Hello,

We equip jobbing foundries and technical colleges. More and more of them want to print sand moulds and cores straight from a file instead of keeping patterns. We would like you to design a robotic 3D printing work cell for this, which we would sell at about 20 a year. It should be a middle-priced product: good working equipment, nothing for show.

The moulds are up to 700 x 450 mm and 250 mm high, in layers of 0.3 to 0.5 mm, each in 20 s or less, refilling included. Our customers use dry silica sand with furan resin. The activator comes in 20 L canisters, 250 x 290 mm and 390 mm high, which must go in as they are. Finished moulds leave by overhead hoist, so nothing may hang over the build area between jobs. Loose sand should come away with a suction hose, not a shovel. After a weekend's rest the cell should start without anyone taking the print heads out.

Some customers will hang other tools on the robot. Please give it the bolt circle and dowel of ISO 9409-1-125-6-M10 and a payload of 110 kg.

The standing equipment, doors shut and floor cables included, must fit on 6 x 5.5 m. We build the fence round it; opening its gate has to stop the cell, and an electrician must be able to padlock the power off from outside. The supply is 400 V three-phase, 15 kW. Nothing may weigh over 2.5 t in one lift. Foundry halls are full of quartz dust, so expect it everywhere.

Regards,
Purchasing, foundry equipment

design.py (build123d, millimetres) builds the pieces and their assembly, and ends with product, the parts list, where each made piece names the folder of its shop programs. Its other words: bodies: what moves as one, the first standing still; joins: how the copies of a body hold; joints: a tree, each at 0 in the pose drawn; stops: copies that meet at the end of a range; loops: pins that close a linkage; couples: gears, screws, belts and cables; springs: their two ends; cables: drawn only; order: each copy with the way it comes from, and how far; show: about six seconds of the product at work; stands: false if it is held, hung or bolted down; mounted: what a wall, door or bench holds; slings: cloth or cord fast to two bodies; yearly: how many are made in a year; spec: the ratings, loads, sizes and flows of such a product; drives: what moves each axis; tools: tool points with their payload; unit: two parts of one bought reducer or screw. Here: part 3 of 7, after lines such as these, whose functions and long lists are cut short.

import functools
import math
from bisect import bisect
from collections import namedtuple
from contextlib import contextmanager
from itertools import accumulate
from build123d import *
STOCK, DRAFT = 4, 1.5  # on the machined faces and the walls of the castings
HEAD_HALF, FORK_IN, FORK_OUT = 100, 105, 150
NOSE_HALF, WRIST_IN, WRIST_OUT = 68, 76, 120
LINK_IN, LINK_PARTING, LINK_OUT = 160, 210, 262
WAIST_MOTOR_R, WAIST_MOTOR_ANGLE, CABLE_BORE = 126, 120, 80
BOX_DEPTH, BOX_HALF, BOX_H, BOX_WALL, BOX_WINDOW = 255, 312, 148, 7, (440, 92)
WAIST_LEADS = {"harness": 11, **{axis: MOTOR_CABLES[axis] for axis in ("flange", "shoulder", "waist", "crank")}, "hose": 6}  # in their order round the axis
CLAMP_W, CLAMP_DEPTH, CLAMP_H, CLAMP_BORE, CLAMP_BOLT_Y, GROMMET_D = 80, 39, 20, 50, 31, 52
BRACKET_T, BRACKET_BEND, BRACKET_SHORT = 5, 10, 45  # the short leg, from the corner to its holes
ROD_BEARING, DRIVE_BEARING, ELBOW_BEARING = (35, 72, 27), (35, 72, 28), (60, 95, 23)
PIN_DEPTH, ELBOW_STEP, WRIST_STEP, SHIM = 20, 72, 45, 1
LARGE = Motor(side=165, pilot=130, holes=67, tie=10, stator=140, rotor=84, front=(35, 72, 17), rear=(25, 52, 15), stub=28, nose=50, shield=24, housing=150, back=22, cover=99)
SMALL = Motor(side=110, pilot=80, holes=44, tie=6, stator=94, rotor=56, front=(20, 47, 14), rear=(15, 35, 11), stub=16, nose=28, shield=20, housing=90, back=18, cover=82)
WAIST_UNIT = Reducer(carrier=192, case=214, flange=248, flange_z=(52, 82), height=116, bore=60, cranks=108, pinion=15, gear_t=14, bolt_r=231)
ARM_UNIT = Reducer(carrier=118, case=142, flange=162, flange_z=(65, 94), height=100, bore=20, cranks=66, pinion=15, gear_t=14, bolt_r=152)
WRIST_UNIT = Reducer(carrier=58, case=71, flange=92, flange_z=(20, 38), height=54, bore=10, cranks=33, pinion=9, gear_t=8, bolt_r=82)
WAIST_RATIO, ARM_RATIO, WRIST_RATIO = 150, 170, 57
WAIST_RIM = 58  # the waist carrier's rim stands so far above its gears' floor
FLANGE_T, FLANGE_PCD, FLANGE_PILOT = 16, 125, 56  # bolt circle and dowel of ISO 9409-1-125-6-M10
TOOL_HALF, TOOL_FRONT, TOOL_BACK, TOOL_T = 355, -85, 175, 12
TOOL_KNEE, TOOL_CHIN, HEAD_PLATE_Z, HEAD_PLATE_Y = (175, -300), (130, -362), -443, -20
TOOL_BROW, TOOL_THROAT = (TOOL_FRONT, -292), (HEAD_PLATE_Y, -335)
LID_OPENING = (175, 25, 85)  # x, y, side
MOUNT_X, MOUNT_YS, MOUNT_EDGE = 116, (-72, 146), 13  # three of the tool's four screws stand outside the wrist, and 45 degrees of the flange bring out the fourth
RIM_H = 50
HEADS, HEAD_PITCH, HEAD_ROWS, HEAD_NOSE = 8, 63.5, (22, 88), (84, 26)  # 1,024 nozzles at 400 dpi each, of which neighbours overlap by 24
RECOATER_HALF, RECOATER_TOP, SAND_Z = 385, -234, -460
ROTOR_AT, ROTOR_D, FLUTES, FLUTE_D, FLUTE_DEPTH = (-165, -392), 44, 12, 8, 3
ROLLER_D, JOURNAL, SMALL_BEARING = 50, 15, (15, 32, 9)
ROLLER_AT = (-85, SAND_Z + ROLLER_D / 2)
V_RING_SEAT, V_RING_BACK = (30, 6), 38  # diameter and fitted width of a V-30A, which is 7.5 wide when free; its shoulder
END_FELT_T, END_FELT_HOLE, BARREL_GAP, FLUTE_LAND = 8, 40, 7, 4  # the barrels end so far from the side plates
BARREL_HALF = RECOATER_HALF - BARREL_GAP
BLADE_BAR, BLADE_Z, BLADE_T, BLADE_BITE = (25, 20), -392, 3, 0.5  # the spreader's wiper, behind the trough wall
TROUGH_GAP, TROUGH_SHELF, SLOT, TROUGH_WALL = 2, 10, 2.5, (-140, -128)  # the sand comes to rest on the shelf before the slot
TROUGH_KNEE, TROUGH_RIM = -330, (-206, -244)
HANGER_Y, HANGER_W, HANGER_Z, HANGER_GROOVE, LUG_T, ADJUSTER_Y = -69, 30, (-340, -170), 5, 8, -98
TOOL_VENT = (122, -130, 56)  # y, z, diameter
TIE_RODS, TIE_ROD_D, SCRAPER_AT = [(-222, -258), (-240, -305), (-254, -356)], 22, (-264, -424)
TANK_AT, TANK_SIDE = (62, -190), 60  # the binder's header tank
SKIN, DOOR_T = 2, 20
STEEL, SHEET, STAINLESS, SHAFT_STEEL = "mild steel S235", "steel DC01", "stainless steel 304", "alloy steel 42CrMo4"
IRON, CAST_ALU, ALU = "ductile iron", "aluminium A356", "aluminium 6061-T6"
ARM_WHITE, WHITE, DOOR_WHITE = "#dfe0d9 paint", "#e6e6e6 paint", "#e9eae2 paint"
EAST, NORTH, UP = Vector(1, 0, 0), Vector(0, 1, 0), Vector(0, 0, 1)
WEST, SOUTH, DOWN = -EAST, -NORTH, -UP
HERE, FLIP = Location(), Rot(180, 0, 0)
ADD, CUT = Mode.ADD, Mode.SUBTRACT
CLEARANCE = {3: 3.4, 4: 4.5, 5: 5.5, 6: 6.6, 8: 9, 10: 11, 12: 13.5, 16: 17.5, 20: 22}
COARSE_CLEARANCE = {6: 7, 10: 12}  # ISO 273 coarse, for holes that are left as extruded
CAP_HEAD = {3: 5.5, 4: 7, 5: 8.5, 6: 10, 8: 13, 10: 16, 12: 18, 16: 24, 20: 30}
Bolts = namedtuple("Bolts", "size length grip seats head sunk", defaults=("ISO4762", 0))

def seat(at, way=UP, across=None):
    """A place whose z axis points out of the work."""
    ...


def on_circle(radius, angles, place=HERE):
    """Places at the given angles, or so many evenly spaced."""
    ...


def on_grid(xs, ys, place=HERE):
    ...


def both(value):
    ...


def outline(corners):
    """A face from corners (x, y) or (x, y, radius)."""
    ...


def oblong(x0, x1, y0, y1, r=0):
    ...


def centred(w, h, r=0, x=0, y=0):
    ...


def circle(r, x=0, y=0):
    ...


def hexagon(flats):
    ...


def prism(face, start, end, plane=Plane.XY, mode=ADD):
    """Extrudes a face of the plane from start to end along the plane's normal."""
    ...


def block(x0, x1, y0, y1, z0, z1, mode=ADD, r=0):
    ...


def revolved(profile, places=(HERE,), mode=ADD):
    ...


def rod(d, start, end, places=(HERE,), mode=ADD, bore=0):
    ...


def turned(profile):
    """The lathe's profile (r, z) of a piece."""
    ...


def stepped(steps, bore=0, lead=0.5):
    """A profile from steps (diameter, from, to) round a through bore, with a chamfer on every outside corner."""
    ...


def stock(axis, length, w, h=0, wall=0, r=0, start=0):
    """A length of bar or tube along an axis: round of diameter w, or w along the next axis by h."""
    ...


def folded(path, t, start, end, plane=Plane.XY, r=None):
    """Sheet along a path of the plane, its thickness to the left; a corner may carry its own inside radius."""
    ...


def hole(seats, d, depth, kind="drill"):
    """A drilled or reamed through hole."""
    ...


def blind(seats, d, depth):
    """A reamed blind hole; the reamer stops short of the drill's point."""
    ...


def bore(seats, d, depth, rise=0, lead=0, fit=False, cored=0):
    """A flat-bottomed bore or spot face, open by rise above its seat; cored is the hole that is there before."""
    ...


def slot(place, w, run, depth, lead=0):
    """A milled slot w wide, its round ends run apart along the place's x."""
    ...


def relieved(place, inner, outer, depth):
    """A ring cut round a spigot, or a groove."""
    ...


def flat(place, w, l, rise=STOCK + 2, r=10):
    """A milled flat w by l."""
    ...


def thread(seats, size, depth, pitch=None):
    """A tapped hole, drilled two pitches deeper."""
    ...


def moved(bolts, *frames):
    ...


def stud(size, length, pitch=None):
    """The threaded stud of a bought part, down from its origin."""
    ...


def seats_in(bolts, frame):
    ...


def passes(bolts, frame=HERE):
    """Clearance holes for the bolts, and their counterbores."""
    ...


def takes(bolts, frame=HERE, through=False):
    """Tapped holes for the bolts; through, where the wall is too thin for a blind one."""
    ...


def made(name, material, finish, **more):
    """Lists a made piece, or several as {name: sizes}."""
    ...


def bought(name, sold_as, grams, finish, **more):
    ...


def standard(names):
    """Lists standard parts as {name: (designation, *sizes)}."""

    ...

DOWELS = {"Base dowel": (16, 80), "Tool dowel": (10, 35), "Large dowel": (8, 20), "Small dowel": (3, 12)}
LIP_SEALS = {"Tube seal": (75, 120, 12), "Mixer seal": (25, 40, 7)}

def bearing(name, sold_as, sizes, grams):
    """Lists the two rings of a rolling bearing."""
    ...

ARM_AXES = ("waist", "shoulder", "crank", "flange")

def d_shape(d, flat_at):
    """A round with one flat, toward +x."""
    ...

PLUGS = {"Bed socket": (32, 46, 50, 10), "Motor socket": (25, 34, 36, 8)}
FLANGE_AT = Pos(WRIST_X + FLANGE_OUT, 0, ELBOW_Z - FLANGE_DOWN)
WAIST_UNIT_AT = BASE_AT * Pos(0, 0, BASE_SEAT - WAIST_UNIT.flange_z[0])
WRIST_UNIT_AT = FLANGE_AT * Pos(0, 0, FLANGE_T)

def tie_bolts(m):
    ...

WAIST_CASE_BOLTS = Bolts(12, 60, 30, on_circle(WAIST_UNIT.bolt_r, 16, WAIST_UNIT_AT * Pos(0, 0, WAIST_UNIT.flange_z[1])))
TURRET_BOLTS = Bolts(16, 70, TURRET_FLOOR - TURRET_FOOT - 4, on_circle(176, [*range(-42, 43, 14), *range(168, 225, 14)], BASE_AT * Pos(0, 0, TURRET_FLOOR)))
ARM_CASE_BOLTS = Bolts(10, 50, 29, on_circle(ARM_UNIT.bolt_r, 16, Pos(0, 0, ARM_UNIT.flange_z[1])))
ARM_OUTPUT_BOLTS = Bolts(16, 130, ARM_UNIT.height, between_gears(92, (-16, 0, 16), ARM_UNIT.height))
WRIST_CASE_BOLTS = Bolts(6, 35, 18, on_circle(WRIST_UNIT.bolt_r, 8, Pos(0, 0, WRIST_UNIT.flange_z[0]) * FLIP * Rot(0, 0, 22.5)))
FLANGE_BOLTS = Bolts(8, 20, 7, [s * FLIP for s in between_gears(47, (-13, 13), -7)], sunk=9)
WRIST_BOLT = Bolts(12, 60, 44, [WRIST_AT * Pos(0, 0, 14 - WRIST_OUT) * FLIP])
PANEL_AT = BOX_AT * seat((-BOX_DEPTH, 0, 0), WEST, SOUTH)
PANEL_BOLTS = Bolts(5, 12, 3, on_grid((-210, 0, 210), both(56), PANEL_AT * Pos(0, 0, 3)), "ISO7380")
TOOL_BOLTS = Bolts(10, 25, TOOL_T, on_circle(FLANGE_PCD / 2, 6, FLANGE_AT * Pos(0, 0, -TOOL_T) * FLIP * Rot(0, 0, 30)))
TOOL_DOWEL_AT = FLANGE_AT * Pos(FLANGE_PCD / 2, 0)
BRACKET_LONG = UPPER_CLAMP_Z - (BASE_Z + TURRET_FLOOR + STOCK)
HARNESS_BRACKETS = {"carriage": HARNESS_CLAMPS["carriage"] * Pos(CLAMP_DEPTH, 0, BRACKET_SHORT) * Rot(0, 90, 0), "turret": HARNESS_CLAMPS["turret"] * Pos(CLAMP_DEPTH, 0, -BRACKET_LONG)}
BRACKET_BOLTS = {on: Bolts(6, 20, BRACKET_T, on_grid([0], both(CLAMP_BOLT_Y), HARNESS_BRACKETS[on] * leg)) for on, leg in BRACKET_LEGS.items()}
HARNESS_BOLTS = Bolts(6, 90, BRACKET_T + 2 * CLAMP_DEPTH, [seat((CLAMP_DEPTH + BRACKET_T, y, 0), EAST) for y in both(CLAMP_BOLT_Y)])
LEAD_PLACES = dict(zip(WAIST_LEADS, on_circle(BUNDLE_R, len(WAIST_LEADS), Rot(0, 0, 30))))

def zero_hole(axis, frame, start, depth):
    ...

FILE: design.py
@made("Elbow bush", SHAFT_STEEL, "blackened steel")
def make_elbow_bush():
    with BuildPart() as bush:
        turned(stepped([(ELBOW_STEP - 0.04, HEAD_HALF - 2, FORK_OUT + SHIM), (90, FORK_OUT + SHIM, FORK_OUT + 7), (ELBOW_STEP - 1, FORK_OUT + 7, LINK_IN)], ELBOW_BEARING[0]))
    return bush.part


@made("Wrist pin", SHAFT_STEEL, ARM_WHITE)
def make_wrist_pin():
    end = 14 + WRIST_BOLT.grip - WRIST_OUT
    with BuildPart() as pin:
        turned(stepped([(ROD_BEARING[0] - 0.04, end, NOSE_HALF - 1), (WRIST_STEP - 0.04, NOSE_HALF - 1, WRIST_OUT - 4), (55, WRIST_OUT - 4, WRIST_OUT + STOCK)], lead=1))
        thread([Pos(0, 0, end) * FLIP], 12, 32)
    return pin.part


@made("Wrist bush", SHAFT_STEEL, ARM_WHITE)
def make_wrist_bush():
    with BuildPart() as bush:
        outside = stepped([(WRIST_STEP - 0.04, NOSE_HALF - 1, WRIST_OUT - 4), (55, WRIST_OUT - 4, WRIST_OUT + STOCK)], CLEARANCE[12], 1)
        turned([*outside[:-1], (10, WRIST_OUT + STOCK), (10, WRIST_OUT - 14), (CLEARANCE[12] / 2, WRIST_OUT - 14)])
    return bush.part


@made("Tool flange", "steel C45", ARM_WHITE)
def make_tool_flange():
    with BuildPart() as flange:
        outside = stepped([(150, 0, FLANGE_T), (29.95, FLANGE_T, FLANGE_T + 4)], lead=1)
        turned([(0, 6), (FLANGE_PILOT / 2, 6), (FLANGE_PILOT / 2, 0.5), (FLANGE_PILOT / 2 + 0.5, 0), *outside[1:]])
        passes(moved(FLANGE_BOLTS, WRIST_UNIT_AT), FLANGE_AT)
        takes(TOOL_BOLTS, FLANGE_AT, through=True)
        hole([FLANGE_AT.inverse() * TOOL_DOWEL_AT * FLIP], 10, FLANGE_T, "ream")
    return flange.part


@made("Cable tube", STEEL, "zinc steel")
def make_cable_tube():
    with BuildPart() as tube:
        turned(stepped([(LIP_SEALS["Tube seal"][0], -230, -180), (CABLE_BORE - 1, -180, -44), (CABLE_BORE + 0.09, -44, 0), (CABLE_BORE + 5, 0, 4)], CABLE_BORE - 10, 1))
    return tube.part


@made("Harness bracket", STEEL, ARM_WHITE)
def make_harness_bracket():
    """It holds a clamp on the waist axis, and its wide bend clears the cable tube's collar."""
    with BuildPart() as bracket:
        folded([(0, BRACKET_LONG + CLAMP_H / 2), (0, 0), (BRACKET_SHORT + CLAMP_H / 2, 0)], BRACKET_T, *both(CLAMP_W / 2), Plane.XZ, BRACKET_BEND)
        for on, bolts in BRACKET_BOLTS.items():
            passes(bolts, HARNESS_BRACKETS[on])
    return bracket.part


@made("Harness clamp", ALU, "aluminium")
def make_harness_clamp():
    """One of two like halves. Drawn together until they meet, they squeeze the grommet onto the leads."""
    with BuildPart() as half:
        block(0, CLAMP_DEPTH, *both(CLAMP_W / 2), *both(CLAMP_H / 2), r=2)
        rod(CLAMP_BORE, *both(CLAMP_H / 2), mode=CUT)
        hole([s * Pos(0, 0, -BRACKET_T) for s in HARNESS_BOLTS.seats], CLEARANCE[HARNESS_BOLTS.size], CLAMP_DEPTH)
    return half.part


@bought("Harness grommet", f"slit six-hole cable gland insert {GROMMET_D} x {CLAMP_H}, for 3 x 13, 11, 10 and 6 mm, NBR 60 Shore A", 38, "black rubber", material="rubber NBR")
def make_harness_grommet():
    """Drawn at its free size, 1 into the clamp all round."""
    with BuildPart() as grommet:
        rod(GROMMET_D, *both(CLAMP_H / 2))
        for lead, place in LEAD_PLACES.items():
            rod(WAIST_LEADS[lead], *both(CLAMP_H / 2), [place], CUT)
            prism(oblong(0, GROMMET_D / 2, *both(0.25)), *both(CLAMP_H / 2), place, CUT)
    return grommet.part


# ---- Servo motors
def sized(kind, large=LARGE, small=SMALL):
    return {f"Large {kind}": (large,), f"Small {kind}": (small,)}


def by_size(kind, large, small):
    return {f"Large {kind}": large, f"Small {kind}": small}


def motor_levels(m):
    """Where the front bearing, the rear shield, the rear bearing, the brake and the resolver begin."""
    back = m.shield + m.housing
    tail = back + m.back
    return m.shield - m.front[2] - 2, back, tail - 5 - m.rear[2], tail, tail + round(0.45 * m.cover)


def brake_bolts(m):
    """They enter the aluminium shield by two diameters or more."""
    *_, tail, resolver = motor_levels(m)
    size, grip = m.tie // 2 + 1, resolver - tail
    return Bolts(size, 5 * math.ceil((grip + 2 * size) / 5), grip, on_circle(m.stator / 2 - 22 + 2 * (m is SMALL), 3, Pos(0, 0, resolver) * Rot(0, 0, 90)))


def resolver_bolts(m):
    return Bolts(3, 8, 4, on_grid(both(m.rear[1] / 2 + 6), [0], Pos(0, 0, motor_levels(m)[4] + 4)))


def shield_bolts(m, rear):
    """The motor's own screws, from each shield into the housing."""
    size, spots = (6, (74, 48)) if m is LARGE else (4, (48, 31))
    grip, sunk = (m.back, 0) if rear else (m.shield - size - 1, size + 1)
    return Bolts(size, 5 * math.ceil((m.back + 2 * size) / 5), grip, on_grid(*map(both, spots), Pos(0, 0, motor_levels(m)[3]) if rear else Pos(0, 0, sunk) * FLIP), sunk=sunk)


def earth_bolt(m):
    return Bolts(4, 12, 1, [Pos(round(0.18 * m.side), 14 - m.side / 2, motor_levels(m)[3] + 1)])


def stator_dowels(m):
    """Their sizes and places: they hold the stator when the hot housing lets go of it."""
    return DOWELS[f"{'Large' if m is LARGE else 'Small'} dowel"], [seat((way * m.side / 2, 0, m.shield + m.housing / 2), EAST * way) for way in (-1, 1)]


def hood_bolts(m):
    grip = 70
    return Bolts(4, grip + 10, grip, on_grid(both(m.side / 2 - 8), [0], Pos(0, 0, motor_levels(m)[3] + grip)), sunk=m.cover - grip)


def pinion_reach(m):
    return m.nose + (23 if m is LARGE else 14)


def pinion_bolt(m):
    grip = pinion_reach(m) - m.nose
    return Bolts(m.tie // 2 + 1, 40 if m is LARGE else 30, grip, [Pos(0, 0, -pinion_reach(m)) * FLIP])


def motor_socket_at(m):
    return seat((0, -m.side / 2, motor_levels(m)[3] + m.cover - 24), SOUTH)


def shield_blank(m, low, high):
    stock("Z", high - low + 2, m.side, m.side, r=10, start=low - 1)
    for face in (Pos(0, 0, high), Pos(0, 0, low) * FLIP):
        flat(face, m.side + 24, m.side + 24, 2)


@made(sized("front shield"), ALU, ARM_WHITE)
def make_front_shield(m):
    top, front = m.shield + 4, motor_levels(m)[0]
    with BuildPart() as shield:
        shield_blank(m, -4, top)
        relieved(Pos(0, 0, -4) * FLIP, m.pilot - 0.1, 1.42 * m.side, 4)
        relieved(Pos(0, 0, top), m.stator - 0.05, 1.42 * m.side, 4)
        bore([Pos(0, 0, top)], m.front[1], top - front, lead=0.5, fit=True)
        bore([Pos(0, 0, front)], m.front[0] + 15, front + 5, lead=0.5, fit=True)
        passes(tie_bolts(m))
        passes(shield_bolts(m, False))
    return shield.part


def housing_section(m):
    return centred(m.side, m.side, 10).cut(circle(m.stator / 2 - 1), *(circle(COARSE_CLEARANCE[m.tie] / 2, x, y) for x in both(m.holes) for y in both(m.holes)))


@made(sized("motor housing"), "aluminium 6063-T6", ARM_WHITE)
def make_motor_housing(m):
    top = m.shield + m.housing
    with BuildPart() as housing:
        prism(housing_section(m), m.shield, top)
        revolved([(0, m.shield), (m.stator / 2, m.shield), (m.stator / 2, top - 0.5), (m.stator / 2 + 0.5, top), (0, top)], mode=CUT)
        for rear in (False, True):
            takes(shield_bolts(m, rear))
        (d, length), places = stator_dowels(m)
        hole(places, d, length, "ream")
    return housing.part


@made(sized("rear shield"), ALU, ARM_WHITE)
def make_rear_shield(m):
    _, back, rear, tail, _ = motor_levels(m)
    with BuildPart() as shield:
        shield_blank(m, back - 4, tail)
        relieved(Pos(0, 0, back - 4) * FLIP, m.stator - 0.05, 1.42 * m.side, 4)
        bore([Pos(0, 0, back - 4) * FLIP], m.rear[1], rear + m.rear[2] - back + 4.3, lead=0.5, fit=True)  # 0.3 of end float
        bore([Pos(0, 0, rear + m.rear[2] + 0.3) * FLIP], m.rear[1] - 8, 5.2, fit=True)  # centres the brake, and by it the resolver
        passes(tie_bolts(m))
        passes(shield_bolts(m, True))
        takes(earth_bolt(m))
        takes(brake_bolts(m))
        takes(hood_bolts(m))
        hole([Pos(0, 7 - m.stator / 2, tail)], 10, m.back + 4)  # for the winding's leads
    return shield.part


@made(sized("motor hood"), "PA12", ARM_WHITE)
def make_motor_hood(m):
    tail = motor_levels(m)[3]
    with BuildPart() as hood:
        prism(centred(m.side, m.side, 10), tail, tail + m.cover)
        fillet(hood.edges().group_by(Axis.Z)[-1], 4)
        prism(centred(m.side - 6, m.side - 6, 7), tail, tail + m.cover - 4, mode=CUT)
        rod(14, tail, tail + m.cover - 2, on_grid(both(m.side / 2 - 8), [0]))
        bolts = hood_bolts(m)
        rod(8, 0, bolts.sunk, bolts.seats, CUT)
        rod(4.5, -bolts.grip, 0, bolts.seats, CUT)
        rod(PLUGS["Motor socket"][0] + 0.6, -3, 0, [motor_socket_at(m)], CUT)
    return hood.part


LOCK_NUTS = {"Socket nut": (25, 1.5, 30), "Harness nut": (32, 1.5, 36), "Union nut": (12, 1, 17)}


@bought(LOCK_NUTS, {name: f"lock nut M{size} x {pitch}" for name, (size, pitch, _) in LOCK_NUTS.items()}, {name: size // 3 for name, (size, *_) in LOCK_NUTS.items()}, "steel")
def make_socket_nut(size, pitch, flats):
    with BuildPart() as nut:
        prism(hexagon(flats), -7, -3)
        thread([Pos(0, 0, -3)], size, 4, pitch)
    return nut.part


@bought("Earth lug", "crimped ring lug M4, 4 mm2, with toothed eye", 2, "brass")
def make_earth_lug():
    with BuildPart() as lug:
        prism(oblong(-12, 4.5, -4.5, 4.5, 4), -1, 0)
        rod(5, -1, 9, [Pos(-9, 0)])
        rod(4.3, -1, 0, mode=CUT)
    return lug.part


@made(sized("motor shaft"), SHAFT_STEEL, "steel")
def make_motor_shaft(m):
    front, back, rear, tail, resolver = motor_levels(m)
    hub = m.rear[0] - 3
    steps = [(m.stub - 0.03, -m.nose, -8), (m.front[0] + 0.01, -8, front + m.front[2]), (m.front[0] + (7.08 if m is LARGE else 7.06), front + m.front[2], rear - 8), (m.rear[0] + 5, rear - 8, rear), (m.rear[0] + 0.01, rear, tail - 2), (hub - 0.03, tail - 2, resolver - 2), (7.97, resolver - 2, resolver + 18)]
    with BuildPart() as shaft:
        turned(stepped(steps))
        flat(seat((m.stub / 2 - 2, 0, -m.nose), EAST, UP), 2 * (m.nose - 12), m.stub + 12, 3, 6)
        flat(seat((hub / 2 - 1.5, 0, tail + 4 + (resolver - tail) / 2), EAST, UP), resolver - tail, hub + 12, 3, 6)
        takes(pinion_bolt(m))
    return shaft.part


FRAMELESS = ("frameless servo motor 4.5 kW 400 V, 26 N m, 4000 rpm at most, 140 x 110", "frameless servo motor 1 kW 400 V, 4.8 N m, 4000 rpm at most, 94 x 70")


@bought(sized("stator"), by_size("stator", *FRAMELESS), by_size("stator", 7600, 2000), "copper")
def make_stator(m):
    start, end = m.shield + 8, m.shield + m.housing - 8
    wound = 0.11 * m.housing
    with BuildPart() as stator:
        rod(m.stator + 0.08, start + wound, end - wound, bore=m.rotor + 1.6)
        revolved([(m.rotor / 2 + 3, start, 3), (m.stator / 2 - 5, start, 3), (m.stator / 2 - 5, end, 3), (m.rotor / 2 + 3, end, 3)])
        (d, length), places = stator_dowels(m)
        rod(d + 0.02, -length - 0.5, 0, places, CUT)
    return stator.part


@bought(sized("magnet rotor"), by_size("magnet rotor", *FRAMELESS), by_size("magnet rotor", 3200, 800), "steel")
def make_magnet_rotor(m):
    start, end = m.shield + 8 + 0.11 * m.housing, m.shield + 0.89 * m.housing - 8
    with BuildPart() as rotor:
        rod(m.rotor, start, end, bore=m.front[0] + 7)
        rod(3, start, end, on_circle(m.rotor / 2, 8), CUT)
    return rotor.part


BRAKES = ("spring-applied brake 24 V 25 W, 32 N m", "spring-applied brake 24 V 12 W, 6 N m")


@bought(sized("brake"), by_size("brake", *BRAKES), by_size("brake", 2300, 600), "blackened steel")
def make_brake(m):
    *_, tail, resolver = motor_levels(m)
    with BuildPart() as brake:
        revolved(stepped([(m.rear[1] - 8.03, tail - 3, tail), (m.stator - 28, tail, resolver)], m.rear[0] + 8))
        rod(m.rear[1] + 2.03, resolver - 2.5, resolver, mode=CUT)
        rod(m.stator - 55.8 + 8 * (m is SMALL), tail + 7.5, tail + 16.5, mode=CUT)
        passes(brake_bolts(m))
        takes(resolver_bolts(m))
    return brake.part


@bought(sized("brake disc"), by_size("brake disc", *BRAKES), by_size("brake disc", 260, 70), "#6b5a48 plastic")
def make_brake_disc(m):
    tail, hub = motor_levels(m)[3], m.rear[0] - 3
    with BuildPart() as disc:
        rod(m.stator - 58 + 8 * (m is SMALL), tail + 8, tail + 16)
        rod(m.rear[0] + 6, tail + 8, tail + 28)
        prism(d_shape(hub, hub / 2 - 1.48), tail, tail + 30, mode=CUT)
    return disc.part


@bought(sized("resolver"), by_size("resolver", "brushless resolver size 21, 7 V 10 kHz", "brushless resolver size 15, 7 V 10 kHz"), by_size("resolver", 190, 80), "aluminium")
def make_resolver(m):
    start = motor_levels(m)[4]
    with BuildPart() as resolver:
        prism(centred(m.rear[1] + 20, 12, 4), start, start + 4)
        revolved(stepped([(m.rear[1] + 2, start - 2, start + 20)]))
        rod(22.6, start - 2, start + 20, mode=CUT)
        passes(resolver_bolts(m))
    return resolver.part


@bought("Resolver rotor", "resolver rotor 22 x 8 x 14", 25, "copper")
def make_resolver_rotor():
    with BuildPart() as rotor:
        rod(22, 3, 17, bore=8)
    return rotor.part


@bought(sized("shaft seal"), by_size("shaft seal", "lip seal 35 x 50 x 7 FKM", "lip seal 20 x 35 x 7 FKM"), by_size("shaft seal", 14, 8), "#6a3a2c rubber", material="rubber FKM")
def make_shaft_seal(m):
    inner, outer = m.front[0] / 2, m.front[0] / 2 + 7.5
    with BuildPart() as seal:
        revolved([(inner, -4), (inner + 2, -4), (inner + 3, 1), (outer - 2, 1), (outer - 2, -4), (outer, -4), (outer, 3), (inner + 1, 3), (inner, -2)])
    return seal.part


bearing("Large front bearing", "ball bearing 6207-2RS, 35 x 72 x 17", LARGE.front, 290)
bearing("Large rear bearing", "ball bearing 6205-2RS, 25 x 52 x 15", LARGE.rear, 130)
bearing("Small front bearing", "ball bearing 6204-2RS, 20 x 47 x 14", SMALL.front, 105)
bearing("Small rear bearing", "ball bearing 6202-2RS, 15 x 35 x 11", SMALL.rear, 45)

# ---- Cycloidal reducers: an input pinion drives three spur gears on eccentric shafts, which roll two lobed discs on the case's pins
UNITS = {"Waist": WAIST_UNIT, "Arm": ARM_UNIT, "Wrist": WRIST_UNIT}
UNIT_NAMES = {"Waist": f"hollow cycloidal reducer {WAIST_RATIO}:1, 3.1 kN m rated, 7.8 peak", "Arm": f"cycloidal reducer {ARM_RATIO}:1, 3.7 kN m rated, 9.3 peak", "Wrist": f"cycloidal reducer {WRIST_RATIO}:1, 410 N m rated, 1,000 peak"}
UNIT_GRAMS = {"Waist": 80000, "Arm": 44000, "Wrist": 6300}
RING_PINS, ECCENTRIC = 40, 1.2


def reducer_part(kind, share, finish, **more):
    names = {f"{unit} {kind}": unit for unit in UNITS}
    return bought({name: (UNITS[unit],) for name, unit in names.items()}, {name: UNIT_NAMES[unit] for name, unit in names.items()}, {name: round(share * UNIT_GRAMS[unit]) for name, unit in names.items()}, finish, **more)


def unit_levels(u):
    """Where the discs begin and end, and the main bearings' width and outer radius."""
    return round(0.32 * u.height), round(0.72 * u.height), round(0.14 * u.height), u.carrier + round(0.4 * (u.case - u.carrier))


def pillars(u, play=0):
    inner, outer = (0.76 if u is WAIST_UNIT else 0.56) * u.carrier - play, 0.9 * u.carrier + play
    wider = math.degrees(1.3 * play / inner)
    corners = [(*tuple((Rot(0, 0, a) * Pos(r, 0)).position)[:2], 2 + play) for r, a in ((inner, -14 - wider), (0.97 * outer, -24 - wider), (1.02 * outer, 0), (0.97 * outer, 24 + wider), (inner, 14 + wider))]
    return [Rot(0, 0, a) * outline(corners) for a in (60, 180, 300)]


@reducer_part("reducer case", 0.3, ARM_WHITE)
def make_reducer_case(u):
    low, high, _, race = unit_levels(u)
    start, end, (under, over) = 6, u.height - 4, u.flange_z
    with BuildPart() as case:
        outside = stepped([(2 * u.case - 0.04, start, under), (2 * u.flange, under, over), (2 * u.case - 0.04, over, end)], lead=1)[1:-1]
        revolved([(race, start), *outside, (race, end), (race, high), (u.carrier + 2, high), (u.carrier + 2, low), (race, low)])
        rod(5, low, high, on_circle(u.carrier + 2, RING_PINS))
        passes({WAIST_UNIT: moved(WAIST_CASE_BOLTS, WAIST_UNIT_AT.inverse()), ARM_UNIT: ARM_CASE_BOLTS, WRIST_UNIT: WRIST_CASE_BOLTS}[u])
    return case.part


@reducer_part("reducer carrier", 0.42, "#c8c9c2 paint")
def make_reducer_carrier(u):
    low, high, width, _ = unit_levels(u)
    r, neck = u.carrier - 0.03, u.carrier - 3
    with BuildPart() as carrier:
        revolved([(u.bore, 0), (r, 0), (r, low - width - 0.05), (neck, low - width - 0.05), (neck, low), (u.bore, low)])
        revolved([(u.bore, high), (neck, high), (neck, high + width + 0.05), (r, high + width + 0.05), (r, u.height), (u.bore, u.height)])
        for pillar in pillars(u):
            prism(pillar, low, high)
        rod(0.24 * u.carrier, 0, u.height, on_circle(u.cranks, 3), CUT)
        if u is WAIST_UNIT:
            rod(2 * r, u.height, u.height + WAIST_RIM, bore=2 * (WAIST_MOTOR_R + 35))
            takes(TURRET_BOLTS, WAIST_UNIT_AT)
        elif u is ARM_UNIT:
            rod(59.96, -5, 0, bore=2 * u.bore)
            passes(ARM_OUTPUT_BOLTS)
        else:
            rod(30, 0, 5, mode=CUT)
            takes(FLANGE_BOLTS)
    return carrier.part


@reducer_part("cycloid disc", 0.07, "steel")
def make_cycloid_disc(u):
    low, high, *_ = unit_levels(u)
    lobes = RING_PINS - 1
    rim = [(Rot(0, 0, 180 * k / lobes) * Pos(u.carrier - 2 - 2 * ECCENTRIC * (k % 2), 0)).position for k in range(2 * lobes)]
    with BuildPart() as disc:
        prism(Face(Wire([Edge.make_spline(rim, periodic=True)])), 0.1, (high - low) / 2 - 1)
        rod(2 * u.bore + 4, 0, u.height, mode=CUT)
        rod(0.34 * u.carrier, 0, u.height, on_circle(u.cranks, 3), CUT)
        for window_face in pillars(u, 3 if u is WAIST_UNIT else 1.6):
            prism(window_face, 0, u.height, mode=CUT)
    return disc.part


@reducer_part("crank gear", 0.03, "steel")
def make_crank_gear(u):
    low, high, *_ = unit_levels(u)
    start = u.height + (2 if u is WAIST_UNIT else 4)
    gear = u.cranks - (58 if u is WAIST_UNIT else u.pinion) - 0.5
    with BuildPart() as crank:
        rod(0.24 * u.carrier, 6, start + u.gear_t)
        rod(0.34 * u.carrier, low, (low + high) / 2, [Pos(ECCENTRIC, 0)])
        rod(0.34 * u.carrier, (low + high) / 2, high, [Pos(-ECCENTRIC, 0)])
        rod(2 * gear, start, start + u.gear_t)
        rod(gear, start + u.gear_t - 2, start + u.gear_t, mode=CUT, bore=0.24 * u.carrier)
    return crank.part


@reducer_part("main bearing", 0.02, "brass")
def make_main_bearing(u):
    _, _, width, race = unit_levels(u)
    with BuildPart() as ring:
        revolved(stepped([(2 * race, 0, width)], 2 * u.carrier - 5.9))
    return ring.part


@reducer_part("output seal", 0.003, "#6a3a2c rubber", material="rubber FKM")
def make_output_seal(u):
    """A lip seal, open toward the grease; its lip is drawn 0.3 into the carrier."""
    low, _, width, race = unit_levels(u)
    wide, high = race - u.carrier, low - width - 7
    shares = [(0.2, 0), (1, 0), (1, 1), (0.8, 1), (0.8, 0.3), (0.45, 0.3), (0.3, 1), (0.1, 1), (-0.33 / wide, 0.8)]
    with BuildPart() as seal:
        revolved([(u.carrier + across * wide, 6 + along * high) for across, along in shares])
    return seal.part


@reducer_part("input pinion", 0.005, "steel")
def make_input_pinion(u):
    m = SMALL if u is WRIST_UNIT else LARGE
    with BuildPart() as pinion:
        revolved(stepped([(2 * u.pinion, -pinion_reach(m), -m.nose - 4), (1.55 * m.stub, -m.nose - 4, -12)]))
        prism(d_shape(m.stub, m.stub / 2 - 1.98), -m.nose, 0, mode=CUT)
        passes(pinion_bolt(m))
    return pinion.part


@bought("Waist centre gear", UNIT_NAMES["Waist"], 5200, "steel")
def make_centre_gear():
    start = WAIST_UNIT.height
    with BuildPart() as gear:
        revolved(stepped([(2 * WAIST_UNIT.bore, start - 20, start), (116, start, start + 24), (2 * (WAIST_MOTOR_R - WAIST_UNIT.pinion) - 1, start + 24, start + 40)], CABLE_BORE + 4))
    return gear.part


# ---- Connector panel and circuit boards
RESOLVER_BOARD, HEAD_BOARD, BOARD_T, BOARD_INSET, STANDOFF = (160, 76), (220, 90), 1.6, 5, 8


RESOLVER_PLUGS = {"supply": (70, -1.5), "release": (70, 18.5), **{axis: (36 * (k - 1.5), -23) for k, axis in enumerate(ARM_AXES)}}
HEAD_PLUGS = {"supply": (100, 24), "link": (100, 4), "level": (100, -14), "motor supply": (-78, 37), "rotor": (-100, 24), "roller": (-100, 6), "vibrator": (-100, -12), "valve": (-45, -6), "encoder": (-16, 36), "binder level": (60, -6), "regulator": (60, 9), **{k: (23 * (k - (HEADS - 1) / 2), -32) for k in range(HEADS)}}


def board_holes(size):
    spans, run = round(size[0] / 75), size[0] - 2 * BOARD_INSET
    return [run * (k / spans - 0.5) for k in range(spans + 1)], both(size[1] / 2 - BOARD_INSET)


def board_bolts(size):
    return Bolts(3, 8, BOARD_T, on_grid(*board_holes(size), Pos(0, 0, BOARD_T)))


def standoff_seats(size):
    return on_grid(*board_holes(size), Pos(0, 0, -STANDOFF))


RESOLVER_BOARD_AT = PANEL_AT * Pos(-132, 0, 3 - STANDOFF) * FLIP
PANEL_FACE = PANEL_AT * Pos(0, 0, 3)
RELEASE_BUTTONS, PANEL_PLUGS = ({axis: PANEL_FACE * Pos(42 * k - 20, y) for k, axis in enumerate(ARM_AXES)} for y in (22, -22))
HARNESS_PLUG, PANEL_UNION = PANEL_FACE * Pos(185, 0), PANEL_FACE * Pos(146, -22)


@made({"Resolver board": (RESOLVER_BOARD,), "Head board": (HEAD_BOARD,)}, "FR4", "green plastic")
def make_board(size):
    with BuildPart() as board:
        prism(centred(*size), 0, BOARD_T)
        rod(3.2, 0, BOARD_T, on_grid(*board_holes(size)), CUT)
    return board.part


@standard({"Standoff": ("STANDOFF M3x8",)})
def make_standoff():
    with BuildPart() as post:
        rod(4.2, 0, STANDOFF, bore=3)
    return post.part


@made("Connector panel", STEEL, ARM_WHITE)
def make_connector_panel():
    with BuildPart() as panel:
        prism(centred(BOX_WINDOW[0] + 40, BOX_H - 18, 8), 0, 3)
        passes(PANEL_BOLTS, PANEL_AT)
        for places, d in ((RELEASE_BUTTONS.values(), 22.5), (PANEL_PLUGS.values(), 25.5), ([HARNESS_PLUG], 32.5), ([PANEL_UNION], 12.5)):
            hole([PANEL_AT.inverse() * place for place in places], d, 3)
        hole([PANEL_AT.inverse() * RESOLVER_BOARD_AT * s * FLIP for s in standoff_seats(RESOLVER_BOARD)], 4.2, 3, "ream")
    return panel.part


BUTTONS = {
    "Brake release button": ("push button 22 mm in a guard collar, 24 V 6 A", "black plastic", 29), "Stop button": ("emergency stop button 22 mm, two break contacts, 24 V 6 A", "#d02838 plastic", 38),
    "Start button": ("lit push button 22 mm, green, 24 V", "#a8d890 plastic", 30), "Pause button": ("lit push button 22 mm, red, 24 V", "#e05060 plastic", 30),
    "Reset button": ("lit push button 22 mm, blue, 24 V", "#70b8e0 plastic", 30), "Power button": ("lit push button 22 mm, violet, 24 V", "#7868d8 plastic", 30),
    "Selector": ("selector switch 22 mm, 24 V 6 A", "black plastic", 28),
}


@bought({name: (v[2],) for name, v in BUTTONS.items()}, {name: v[0] for name, v in BUTTONS.items()}, 45, {name: v[1] for name, v in BUTTONS.items()})
def make_button(d):
    t = 3 if d == 29 else SKIN
    with BuildPart() as button:
        revolved([(0, -42), (10.5, -42), (10.5, -t - 6), (11.7, -t), (11.1, -t), (11.1, 0), (d / 2, 0), (d / 2, 8, 2), (d / 2 - 4, 9), (d / 2 - 4, 14, 2), (0, 14)])
        if d == 28:
            block(-3, 3, -11, 11, 14, 26, r=2)
        if d == 29:
            rod(34, 0, 20, bore=25)
    return button.part


# ==== Tool. Its pieces share the flange's origin.
TOP_Z = -2 * TOOL_T
ENDS, SIDES = both(TOOL_HALF), both(RECOATER_HALF + TOOL_T)
TROUGH_R = ROTOR_D / 2 + TROUGH_GAP
TROUGH_FRONT, TROUGH_BOTTOM = ROTOR_AT[0] - TROUGH_R, ROTOR_AT[1] - TROUGH_R
BEAM_AT = (TROUGH_FRONT - 1.5 - 12.5, -362)
WALL_AT = (sum(TROUGH_WALL) / 2, (RECOATER_TOP + TROUGH_BOTTOM) / 2)
HEAD_PLACES = [Pos(HEAD_PITCH * (k - (HEADS - 1) / 2), HEAD_ROWS[k % 2], HEAD_PLATE_Z) for k in range(HEADS)]
HEAD_BOARD_AT = seat((0, TOOL_BACK + SKIN - STANDOFF, -120), SOUTH, EAST)
LEVEL_SENSOR_AT = seat((120, TROUGH_WALL[1], -270), NORTH)
FRONT_GROMMET = LEVEL_SENSOR_AT * Pos(0, 0, TOOL_FRONT - TROUGH_WALL[1])
VENTS = [seat((x, *TOOL_VENT[:2]), EAST * x, NORTH) for x in ENDS]
DATA_SWITCH_AT = seat((TOOL_T - TOOL_HALF, 20, -90), EAST, NORTH)
BINDER_GEAR = {name: seat((TOOL_HALF - TOOL_T, y, -90), WEST, SOUTH) for name, y in (("Vacuum regulator", -30), ("Binder filter", 55))}
NIPPLE = 17
TANK_OUTLETS = [Pos(place.position.X - 28, 0, -TANK_SIDE / 2) * FLIP for place in HEAD_PLACES]
# The long tube runs full. The binder's only free surface is in the dome on its middle, 40 over the tube and 30 under the air port, where the switch
# and the valve keep it: 337 above the nozzles, so that 4.6 kPa of vacuum leaves 1 kPa at the meniscus.
TANK_BOSS_T, DOME, DOME_THROAT = 12, (100, 40, 70), 25
TANK_TOP = Pos(0, 0, TANK_SIDE / 2)
TANK_FEED = TANK_TOP * Pos(200, 0, TANK_BOSS_T)
TANK_PROBE, TANK_AIR = on_grid((-30, 0), [0], TANK_TOP * Pos(0, 0, DOME[2] + TANK_BOSS_T))
VIBRATOR_AT = seat((0, BEAM_AT[0] - 12.5, BEAM_AT[1] + 6), SOUTH, EAST)


def from_both_ends(size, length, grip, x, spots, **more):
    return Bolts(size, length, grip, [seat((way * x, y, z), EAST * way) for way in (-1, 1) for y, z in spots], **more)


def shaft_end(x, at, turn=0):
    """A place on a shaft that runs along x; its z axis points outward."""
    return seat((x, *at), EAST if x > 0 else WEST, UP) * Rot(0, 0, turn)


LID_BOLTS = Bolts(5, 20, 6, on_grid(both(TOOL_HALF - 7), (-55, 45, 145), Pos(0, 0, TOP_Z + 6)), sunk=6)
MOUNT_BOLTS = Bolts(8, 25, TOOL_T, on_grid(both(MOUNT_X), MOUNT_YS))
SOCKET_PLATE_AT, SOCKET_PLATE_T = Pos(*LID_OPENING[:2], TOP_Z), 3
SOCKET_PLATE_BOLTS = Bolts(4, 12, SOCKET_PLATE_T, on_grid(*[both(LID_OPENING[2] / 2 + 8)] * 2, SOCKET_PLATE_AT * Pos(0, 0, -SOCKET_PLATE_T) * FLIP))
TOOL_PLUG, TOOL_COUPLING = SOCKET_PLATE_AT * Pos(-12, 12), SOCKET_PLATE_AT * Pos(24, -24)  # harness and binder hose
RIM_BOLTS = Bolts(4, 10, SKIN, [seat((way * (TOOL_HALF + SKIN), y, -TOOL_T - RIM_H / 2), EAST * way) for way in (-1, 1) for y in (-5, 120)], "ISO7380")

HEAD_PLATE_BOLTS = Bolts(5, 20, 6, [Pos(x, y, HEAD_PLATE_Z - 6) * FLIP for x in both(TOOL_HALF - 7) for y in (5, 105)], sunk=6)
HEAD_BOLTS = Bolts(4, 12, 6, on_grid(both(52), [0], Pos(0, 0, 6)))
HEAD_DOWELS, HEAD_SEAL = on_grid(both(52), [11]), (89, 31, 5)
HEAD_DOWEL_SLOT = (DOWELS["Small dowel"][0] + 0.02, 2)  # width, run: a head has a datum hole for one dowel, and a slot along its nozzle row for the other
TANK_BOLTS = from_both_ends(6, 20, TOOL_T, TOOL_HALF, [(TANK_AT[0] + y, TANK_AT[1] - 12) for y in both(18)])
FRONT_BOLTS = Bolts(4, 10, SKIN, [seat((x, y - SKIN, z), SOUTH) for x in both(TOOL_HALF - TOOL_T / 2) for y, z in ((TOOL_FRONT, -75), (TOOL_FRONT, -150), (HEAD_PLATE_Y, -400))], "ISO7380")
BACK_BOLTS = Bolts(4, 10, SKIN, [seat((x, y + SKIN, z), NORTH) for x in both(TOOL_HALF - TOOL_T / 2) for y, z in ((TOOL_BACK, -45), (TOOL_BACK, -270), (TOOL_CHIN[0], -410))], "ISO7380")
# Each side plate slides on its hanger by a groove; a screw with a lock nut sets its height, and two clamp it.
HANGER_FACE = RECOATER_HALF + HANGER_GROOVE
HANGER_BOLTS = from_both_ends(8, 25, 14, TOOL_HALF + 14, [(HANGER_Y, z) for z in (-212, -268)], sunk=HANGER_FACE - TOOL_HALF - 14)
HANGER_DOWELS = [seat((x, HANGER_Y, z), EAST * x, UP) for x in ENDS for z in (-195, -288)]
HANGER_DOWEL_SLOT = (DOWELS["Large dowel"][0] + 0.04, 2)  # width, run: the upper dowel has a round hole in the hanger, and the lower one a slot
CLAMP_BOLTS = from_both_ends(8, 25, SIDES[1] + 1.6 - HANGER_FACE, SIDES[1] + 1.6, [(HANGER_Y, z) for z in (-248, -325)])
CLAMP_WASHERS = [s * Pos(0, 0, -1.6) for s in CLAMP_BOLTS.seats]
LUG_BOLTS = Bolts(5, 20, LUG_T, on_grid(both((TOOL_HALF + HANGER_FACE) / 2), [HANGER_Y + y for y in both(8)], Pos(0, 0, HANGER_Z[1] + LUG_T)))
ADJUSTERS = Bolts(6, 90, HANGER_Z[1] + LUG_T - RECOATER_TOP, on_grid(both(RECOATER_HALF + TOOL_T / 2), [ADJUSTER_Y], Pos(0, 0, HANGER_Z[1] + LUG_T)))
ROD_BOLTS = from_both_ends(8, 25, TOOL_T, SIDES[1], TIE_RODS)
WALL_BOLTS = from_both_ends(6, 20, 5, SIDES[1] - 7, [(WALL_AT[0], -258), (WALL_AT[0], -335)], sunk=7)
BEAM_BOLTS = from_both_ends(6, 20, 5, SIDES[1] - 7, [(BEAM_AT[0] - 1, BEAM_AT[1] + z) for z in both(10)], sunk=7)
SCRAPER_BOLTS = from_both_ends(6, 35, TOOL_T, SIDES[1], [(SCRAPER_AT[0], SCRAPER_AT[1] + z) for z in both(12)])
TROUGH_BOLTS = Bolts(4, 10, 1.5, [seat((x, TROUGH_FRONT, BEAM_AT[1] + 10), NORTH) for x in (-330, -110, 110, 330)], "ISO7380")
LEDGE_BOLTS = Bolts(4, 10, SKIN, on_grid((-330, 0, 330), [WALL_AT[0]], Pos(0, 0, RECOATER_TOP + SKIN)), "ISO7380")
BLADE_Y = TROUGH_WALL[1] + BLADE_BAR[0]
BLADE_BOLTS = Bolts(6, 40, BLADE_BAR[0] + BLADE_T + SKIN, [seat((x, BLADE_Y + BLADE_T + SKIN, BLADE_Z), NORTH, EAST) for x in (-350, -175, 0, 175, 350)])
LIP_BOLTS = Bolts(4, 10, SKIN, [Pos(x, WALL_AT[0], TROUGH_BOTTOM - SKIN) * FLIP for x in (-330, -110, 110, 330)], "ISO7380")
GEARMOTOR_BOLTS = Bolts(4, 30, 20, [Pos(0, y, 20) for y in both(26)], sunk=60)
ROTOR_MOTOR_AT, ROLLER_MOTOR_AT = shaft_end(SIDES[0], ROTOR_AT), shaft_end(SIDES[0], ROLLER_AT)
FLAG_BOLTS = Bolts(5, 20, 6, [seat((SIDES[1] + 6, y, -385), EAST) for y in (-100, -80)])
GUARD_BOLTS = Bolts(4, 10, SKIN, on_grid([SIDES[0] + TOOL_T / 2], (-190, -120), Pos(0, 0, RECOATER_TOP + SKIN)), "ISO7380")
VIBRATOR_BOLTS = Bolts(4, 12, 4, on_grid(both(34), [0], VIBRATOR_AT * Pos(0, 0, 4)))


def side_of(bolts, way):
    return bolts._replace(seats=[s for s in bolts.seats if s.position.X * way > 0])


@made("Tool adapter", ALU, "#38383c paint")
def make_tool_adapter():
    """It stays on the flange. The tool is built and tried on the bench, and hangs under it by four screws from above."""
    with BuildPart() as adapter:
        block(*both(MOUNT_X + MOUNT_EDGE), MOUNT_YS[0] - MOUNT_EDGE, MOUNT_YS[1] + MOUNT_EDGE, -TOOL_T, 0, r=6)
        passes(MOUNT_BOLTS)
        bore([HERE], FLANGE_PILOT, TOOL_T + 0.3, lead=0.5, fit=True)
        passes(TOOL_BOLTS, FLANGE_AT)
        zero_hole("flange", FLANGE_AT, 0, TOOL_T)
        hole([FLANGE_AT.inverse() * TOOL_DOWEL_AT], 10, TOOL_T, "ream")
    return adapter.part


@made("Tool lid", ALU, "#e2e2e4 paint")
def make_tool_lid():
    x, y, side = LID_OPENING
    with BuildPart() as lid:
        block(*ENDS, TOOL_FRONT, TOOL_BACK, TOP_Z, -TOOL_T)
        prism(centred(side, side, 6, x, y), TOP_Z, 0, mode=CUT)
        bore([Pos(0, 0, -TOOL_T)], FLANGE_PILOT, 5, lead=0.5, fit=True)
        hole([FLANGE_AT.inverse() * TOOL_DOWEL_AT * Pos(0, 0, -TOOL_T)], 10, TOOL_T, "ream")
        hole([s * FLIP for s in seats_in(TOOL_BOLTS, FLANGE_AT)], CAP_HEAD[TOOL_BOLTS.size] + 2, TOOL_T)  # room for the heads of the adapter's screws
        takes(MOUNT_BOLTS)
        takes(SOCKET_PLATE_BOLTS, through=True)
        passes(LID_BOLTS)
    return lid.part


@made({"Left tool end": (-1,), "Right tool end": (1,)}, ALU, "#4a4a4c paint")
def make_tool_end(way):
    corners = [(TOOL_FRONT, TOP_Z), (TOOL_BACK, TOP_Z), (*TOOL_KNEE, 3), (*TOOL_CHIN, 5), (TOOL_CHIN[0], HEAD_PLATE_Z), (HEAD_PLATE_Y, HEAD_PLATE_Z), (*TOOL_THROAT, 6), (*TOOL_BROW, 3)]
    with BuildPart() as end:
        prism(outline(corners), *sorted((way * TOOL_HALF, way * (TOOL_HALF - TOOL_T))), Plane.YZ)
        hole([VENTS[way > 0]], TOOL_VENT[2], TOOL_T)
        hole([s for s in HANGER_DOWELS if s.position.X * way > 0], DOWELS["Large dowel"][0], TOOL_T, "ream")
        passes(side_of(TANK_BOLTS, way))
        for bolts in (LID_BOLTS, HEAD_PLATE_BOLTS, FRONT_BOLTS, BACK_BOLTS, HANGER_BOLTS):
            takes(side_of(bolts, way))
        takes(side_of(RIM_BOLTS, way), through=True)
        for name, place in (BINDER_GEAR if way > 0 else {"Data switch": DATA_SWITCH_AT}).items():
            takes(held(name, place), through=True)
    return end.part


@made("Head plate", ALU, "aluminium")
def make_head_plate():
    low = HEAD_PLATE_Z - TOOL_T
    with BuildPart() as plate:
        block(*ENDS, HEAD_PLATE_Y, TOOL_CHIN[0], low, HEAD_PLATE_Z, r=2)
        for place in HEAD_PLACES:
            prism(centred(HEAD_NOSE[0] + 0.8, HEAD_NOSE[1] + 0.8, 3), -TOOL_T, 0, place, CUT)
        takes(moved(HEAD_BOLTS, *HEAD_PLACES))
        blind([place * s for place in HEAD_PLACES for s in HEAD_DOWELS], DOWELS["Small dowel"][0], 8)
        passes(HEAD_PLATE_BOLTS)
    return plate.part


@bought("Print head", "piezo jetting head, 1,024 nozzles, with driver and Ethernet port, 24 V 12 W", 330, "#30343c plastic")
def make_print_head():
    with BuildPart() as head:
        prism(centred(*HEAD_NOSE, 3), -TOOL_T - 2, 0)
        prism(centred(118, 36, 4), 0, 6)
        prism(centred(HEAD_NOSE[0], 32, 3), 6, 112)
        block(-12, 36, -5, 5, 112, 122)
        rod(8, 112, 128, [Pos(-28, 0)])
        passes(HEAD_BOLTS)
        rod(HEAD_DOWEL_SLOT[0], 0, 6, HEAD_DOWELS[:1], CUT)
        slot(HEAD_DOWELS[1] * FLIP, *HEAD_DOWEL_SLOT, 6)
        w, h, r = HEAD_SEAL
        prism(centred(w + 2.4, h + 2.4, r + 1.2).cut(centred(w - 2.4, h - 2.4, r - 1.2)).face(), 0, 1.4, mode=CUT)
    return head.part


@bought("Head seal", "O-ring 72 x 1.78 EPDM", 1, "black rubber", material="rubber EPDM")
def make_head_seal():
    with BuildPart() as seal:
        path = Pos(0, 0, 0.7) * centred(*HEAD_SEAL).outer_wire()
        sweep(Plane(path @ 0, z_dir=path % 0) * circle(0.89), path)
    return seal.part


@made("Tool socket plate", STEEL, "#18181a paint")
def make_tool_socket_plate():
    """It shuts the lid's opening from below."""
    with BuildPart() as plate:
        prism(centred(*[LID_OPENING[2] + 32] * 2, 6), -SOCKET_PLATE_T, 0, SOCKET_PLATE_AT)
        hole([TOOL_PLUG], PLUGS["Bed socket"][0] + 0.5, SOCKET_PLATE_T)
        hole([TOOL_COUPLING], 12.5, SOCKET_PLATE_T)
        passes(SOCKET_PLATE_BOLTS)
    return plate.part


@made("Tool rim", SHEET, "#3e3e40 paint")
def make_tool_rim():
    """The band round the top of the box."""
    front = TOOL_FRONT - 2 * SKIN
    with BuildPart() as rim:
        folded([(TOOL_HALF, TOOL_BACK), (TOOL_HALF, front), (-TOOL_HALF, front), (-TOOL_HALF, TOOL_BACK)], SKIN, -TOOL_T - RIM_H, -TOOL_T)
        passes(RIM_BOLTS)
    return rim.part


VENT_LEADS = {"rotor": (5, Pos(0, -12)), "roller": (5, Pos(0, 0)), "vibrator": (4, Pos(0, 12))}
VENT_PLUGS = {"Vent grommet": "push-in grommet for a 56 hole, for three cables, TPE", "Vent filter": "push-in vent for a 56 hole, with a dust filter, TPE"}


@bought({name: (name == "Vent filter",) for name in VENT_PLUGS}, VENT_PLUGS, 25, "black rubber", material="TPE")
def make_vent_plug(filters):
    r = TOOL_VENT[2] / 2
    with BuildPart() as stopper:
        revolved([(0, -TOOL_T), (r - 0.5, -TOOL_T), (r + 0.2, 1 - TOOL_T), (r + 0.2, 0), (r + 2, 0), (r + 2, 1.5), (0, 1.5)])
        if filters:
            rod(2 * r - 8, -5, 1.5, mode=CUT)
        else:
            for d, place in VENT_LEADS.values():
                rod(d, -TOOL_T, 1.5, [place], CUT)
    return stopper.part


@bought("Front grommet", "rubber grommet 4 x 10 for 2 mm sheet", 1, "black rubber", material="rubber EPDM")
def make_front_grommet():
    with BuildPart() as grommet:
        revolved([(2, -SKIN - 1), (5.6, -SKIN - 1), (5.6, -SKIN), (5, -SKIN), (5, 0), (7, 0), (7, 2), (2, 2)])
    return grommet.part


TANK_HALF = TOOL_HALF - TOOL_T - 20


@made("Header tank", STAINLESS, "stainless steel")
def make_header_tank():
    with BuildPart() as tank:
        stock("X", 2 * TANK_HALF, TANK_SIDE, TANK_SIDE, 2, start=-TANK_HALF)
        hole(TANK_OUTLETS, 4, 2)
        hole([TANK_FEED * Pos(0, 0, -TANK_BOSS_T)], 13, 2)
        hole([TANK_TOP], DOME_THROAT, 2)
    return tank.part


@made("Header tank boss", STAINLESS, "stainless steel")
def make_header_tank_boss():
    with BuildPart() as pad:
        prism(centred(40, 36, 8), -TANK_BOSS_T, 0, TANK_FEED)
        thread([TANK_FEED], 12, TANK_BOSS_T + 4, 1)
    return pad.part


@made("Header dome", STAINLESS, "stainless steel")
def make_header_dome():
    with BuildPart() as dome:
        stock("Z", DOME[2], *DOME[:2], 2, start=TANK_SIDE / 2)
    return dome.part


@made("Header dome lid", STAINLESS, "stainless steel")
def make_header_dome_lid():
    with BuildPart() as lid:
        prism(centred(DOME[0] + 6, DOME[1] + 6, 6), -TANK_BOSS_T, 0, TANK_AIR)
        hole([TANK_AIR], 4, TANK_BOSS_T)
        thread([TANK_PROBE], 12, TANK_BOSS_T + 4, 1)
    return lid.part


@bought("Binder level switch", "optical level switch M12 x 1 with a 42 mm probe and sealing ring, 24 V PNP, stainless steel", 45, "stainless steel")
def make_binder_level_switch():
    with BuildPart() as switch:
        prism(hexagon(17), 0, 6)
        revolved([(0, -42), (4, -38), (4, -10), (6, -10), (6, 22), (0, 22)])
        stud(12, 10, 1)
    return switch.part


@bought("Feed valve", "solenoid valve M12 x 1 with 6 mm hose nipple and sealing ring, normally closed, 24 V 4 W, stainless steel", 130, "#30343c plastic")
def make_feed_valve():
    with BuildPart() as valve:
        prism(hexagon(19), 0, 8)
        revolved([(0, 8), (13, 8), (13, 42, 2), (2.5, 42), (2.5, 54), (0, 54)])
        stud(12, 10, 1)
        rod(3, -10, 54, mode=CUT)
    return valve.part


@bought("Hose nipple", "weld-on nipple for 6 x 4 hose, stainless steel", 3, "stainless steel", material=STAINLESS)
def make_hose_nipple():
    with BuildPart() as nipple:
        revolved([(1.5, 0), (8, 0), (8, 3), (2.1, 3), (2.1, 11), (2.6, 11), (2, NIPPLE), (1.5, NIPPLE)])
    return nipple.part


@made("Header tank end", STAINLESS, "stainless steel")
def make_header_tank_end():
    with BuildPart() as end:
        prism(centred(66, 66, 5), 0, 20, Plane.YZ)
        takes(side_of(TANK_BOLTS, 1), Pos(TANK_HALF, *TANK_AT))
    return end.part


@made("Tool front", SHEET, "#6e6e70 paint")
def make_tool_front():
    with BuildPart() as front:
        folded([(HEAD_PLATE_Y, HEAD_PLATE_Z - 8), (*TOOL_THROAT, 4), TOOL_BROW, (TOOL_FRONT, -TOOL_T)], SKIN, *ENDS, Plane.YZ)
        passes(FRONT_BOLTS)
        hole([FRONT_GROMMET], 10, SKIN)
    return front.part


@made("Tool back", SHEET, "#4a4a4c paint")
def make_tool_back():
    with BuildPart() as back:
        folded([(TOOL_BACK, -TOOL_T), TOOL_KNEE, TOOL_CHIN, (TOOL_CHIN[0], HEAD_PLATE_Z)], SKIN, *ENDS, Plane.YZ)
        passes(BACK_BOLTS)
        hole([HEAD_BOARD_AT * s * FLIP for s in standoff_seats(HEAD_BOARD)], 4.2, SKIN, "ream")
    return back.part


HANGERS = [Pos(0, HANGER_Y) * turn * Pos((TOOL_HALF + HANGER_FACE) / 2, 0) for turn in (HERE, Rot(0, 0, 180))]


@made("Hanger", ALU, "aluminium")
def make_hanger():
    with BuildPart() as hanger:
        stock("Z", HANGER_Z[1] - HANGER_Z[0], HANGER_FACE - TOOL_HALF, HANGER_W, start=HANGER_Z[0])
        passes(side_of(HANGER_BOLTS, 1), HANGERS[0])
        for bolts in (CLAMP_BOLTS, LUG_BOLTS):
            takes(side_of(bolts, 1), HANGERS[0])
        upper, lower = (HANGERS[0].inverse() * s * FLIP for s in HANGER_DOWELS[2:])
        blind([upper], DOWELS["Large dowel"][0], 12)
        slot(lower, *HANGER_DOWEL_SLOT, 12)
    return hanger.part


@made("Hanger lug", STAINLESS, "stainless steel")
def make_hanger_lug():
    """The left one lies upside down."""
    with BuildPart() as lug:
        prism(outline([(TOOL_HALF + 1, HANGER_Y + HANGER_W / 2, 3), (TOOL_HALF + 1, HANGER_Y - HANGER_W / 2, 3), (RECOATER_HALF - 2, ADJUSTER_Y - 8, 4), (SIDES[1] + 2, ADJUSTER_Y - 8, 4), (SIDES[1] + 2, HANGER_Y + HANGER_W / 2, 3)]), *both(LUG_T / 2))
        for bolts in (LUG_BOLTS, ADJUSTERS):
            passes(side_of(bolts, 1)._replace(grip=LUG_T), Pos(0, 0, HANGER_Z[1] + LUG_T / 2))
    return lug.part


def journal_seat(place, idle):
    """A small bearing's seat in a plate, from its inner face; the idle end leaves the roll room to grow."""
    bore([place], SMALL_BEARING[1], SMALL_BEARING[2] + 0.5 * idle, lead=0.5, fit=True)
    hole([place], 24, TOOL_T)


@made({"Drive side plate": (-1,), "Idle side plate": (1,)}, ALU, "#77777c paint")
def make_side_plate(way):
    corners = [(-42, RECOATER_TOP, 6), (-42, SAND_Z + 3, 6), (-282, SAND_Z + 3, 6), (-276, -335, 20), (-236, RECOATER_TOP, 12)]
    with BuildPart() as plate:
        prism(outline(corners), *sorted((way * RECOATER_HALF, way * SIDES[1])), Plane.YZ)
        for at in (ROTOR_AT, ROLLER_AT):
            journal_seat(shaft_end(way * RECOATER_HALF, at) * FLIP, way > 0)
        flat(seat((way * HANGER_FACE, HANGER_Y, HANGER_Z[0] + 55), WEST * way, NORTH), HANGER_W + 0.1, 130, HANGER_GROOVE + 0.2, 6)
        hole([s for s in CLAMP_WASHERS if s.position.X * way > 0], 11, TOOL_T)  # 1.5 of play each way, to level the roller
        takes(side_of(ADJUSTERS, way))
        for bolts in (ROD_BOLTS, WALL_BOLTS, BEAM_BOLTS, SCRAPER_BOLTS):
            passes(side_of(bolts, way))
        if way < 0:
            takes(moved(GEARMOTOR_BOLTS, ROTOR_MOTOR_AT * Rot(0, 0, 90), ROLLER_MOTOR_AT), through=True)
        takes(GUARD_BOLTS if way < 0 else FLAG_BOLTS, through=way > 0)
    return plate.part


def cross_bar(at, w, h, *bolts):
    """A bar between the side plates, tapped at both ends."""
    stock("X", 2 * RECOATER_HALF, w, h, start=-RECOATER_HALF)
    for group in bolts:
        takes(group, Pos(0, *at))


@made("Tie rod", ALU, "aluminium")
def make_tie_rod():
    with BuildPart() as bar:
        cross_bar(TIE_RODS[0], TIE_ROD_D, 0, ROD_BOLTS._replace(seats=ROD_BOLTS.seats[:: len(TIE_RODS)]))
    return bar.part


@bought("Rod collar", "slit clamp collar 22 x 42 x 15 with its screw", 105, "steel")
def make_rod_collar():
    with BuildPart() as collar:
        revolved(stepped([(42, *both(7.5))], TIE_ROD_D, 1))
        block(-21, 0, -0.8, 0.8, -7.5, 7.5, CUT)
        rod(6, -4, 4, [seat((-16, 0, 0), NORTH)])
    return collar.part


@made("Trough wall", ALU, "#303032 paint")
def make_trough_wall():
    with BuildPart() as wall:
        cross_bar(WALL_AT, TROUGH_WALL[1] - TROUGH_WALL[0], RECOATER_TOP - TROUGH_BOTTOM, WALL_BOLTS, LEDGE_BOLTS, LIP_BOLTS, BLADE_BOLTS)
        thread([Pos(0, *WALL_AT).inverse() * LEVEL_SENSOR_AT], 12, 16, 1)
    return wall.part


@made("Trough beam", ALU, "aluminium")
def make_trough_beam():
    with BuildPart() as beam:
        cross_bar(BEAM_AT, 25, 40, BEAM_BOLTS, TROUGH_BOLTS, VIBRATOR_BOLTS)
    return beam.part


@made("Scraper bar", ALU, "#8a9690 paint")
def make_scraper_bar():
    with BuildPart() as bar:
        cross_bar(SCRAPER_AT, 20, 50, SCRAPER_BOLTS)
    return bar.part


@made("Sand trough", STAINLESS, "stainless steel")
def make_sand_trough():
    with BuildPart() as trough:
        folded([(ROTOR_AT[0] + TROUGH_SHELF, TROUGH_BOTTOM), (TROUGH_FRONT, TROUGH_BOTTOM, TROUGH_R), (TROUGH_FRONT, TROUGH_KNEE), TROUGH_RIM], 1.5, *both(RECOATER_HALF - 0.3), Plane.YZ)
        passes(TROUGH_BOLTS)
    return trough.part


@made("Slot lip", STAINLESS, "stainless steel")
def make_slot_lip():
    with BuildPart() as lip:
        block(*both(RECOATER_HALF - 0.3), ROTOR_AT[0] + TROUGH_SHELF + SLOT, TROUGH_WALL[1] + 3, TROUGH_BOTTOM - SKIN, TROUGH_BOTTOM)
        for place in LIP_BOLTS.seats:  # slotted, to set the gap from 1 to 4
            prism(centred(4.5, 7.5, 2.25), -SKIN, 0, place, CUT)
    return lip.part


@bought("Rotor wiper", "self-adhesive wool felt strip 4 x 20 x 755", 22, "#d8d4c8 rubber", material="felt")
def make_rotor_wiper():
    """It presses 1 into the rotor, over more than a flute's width, and 0.5 into each end felt, so that sand passes in the flutes only."""
    with BuildPart() as strip:
        block(*both(RECOATER_HALF - END_FELT_T + 0.5), TROUGH_WALL[0] - 4, TROUGH_WALL[0], ROTOR_AT[1] - 10, ROTOR_AT[1] + 10)
    return strip.part


@made("End felt", "felt", "#d8d4c8 rubber")
def make_end_felt():
    """One on each side plate fills the trough's section, 0.3 oversize. The rotor's plain end face presses 1 into it, round the V-ring."""
    over = 0.3
    wall, front, floor = TROUGH_WALL[0] + over, TROUGH_FRONT - over, TROUGH_BOTTOM - over
    with BuildPart() as felt:
        prism(outline([(wall, TROUGH_RIM[1]), (wall, floor), (front, floor, TROUGH_R + over), (front, TROUGH_KNEE), (TROUGH_RIM[0] - over, TROUGH_RIM[1])]), *both(END_FELT_T / 2), Plane.YZ)
        prism(circle(END_FELT_HOLE / 2, *ROTOR_AT), *both(END_FELT_T / 2), Plane.YZ, CUT)
    return felt.part


@bought("V-ring", "V-ring seal V-30A, NBR", 3, "black rubber", material="rubber NBR")
def make_v_ring():
    """It turns with the roll, and its lip runs on the side plate, at z = 0, round the bearing. The lip is pressed back 1.5, of which 0.8 is drawn, and the roll floats 0.5."""
    r, back = V_RING_SEAT[0] / 2, -V_RING_SEAT[1]
    with BuildPart() as ring:
        revolved([(r - 0.3, back), (r + 4, back), (r + 4, -2.8), (r + 1.2, -2.5), (r + 4.2, 0), (r + 3.4, 0.8), (r - 0.3, -1.8)])
    return ring.part


@made("Blade bar", ALU, "aluminium")
def make_blade_bar():
    with BuildPart() as bar:
        stock("X", 2 * BARREL_HALF, *BLADE_BAR, start=-BARREL_HALF)
        passes(BLADE_BOLTS, Pos(0, BLADE_Y - BLADE_BAR[0] / 2, BLADE_Z))
    return bar.part
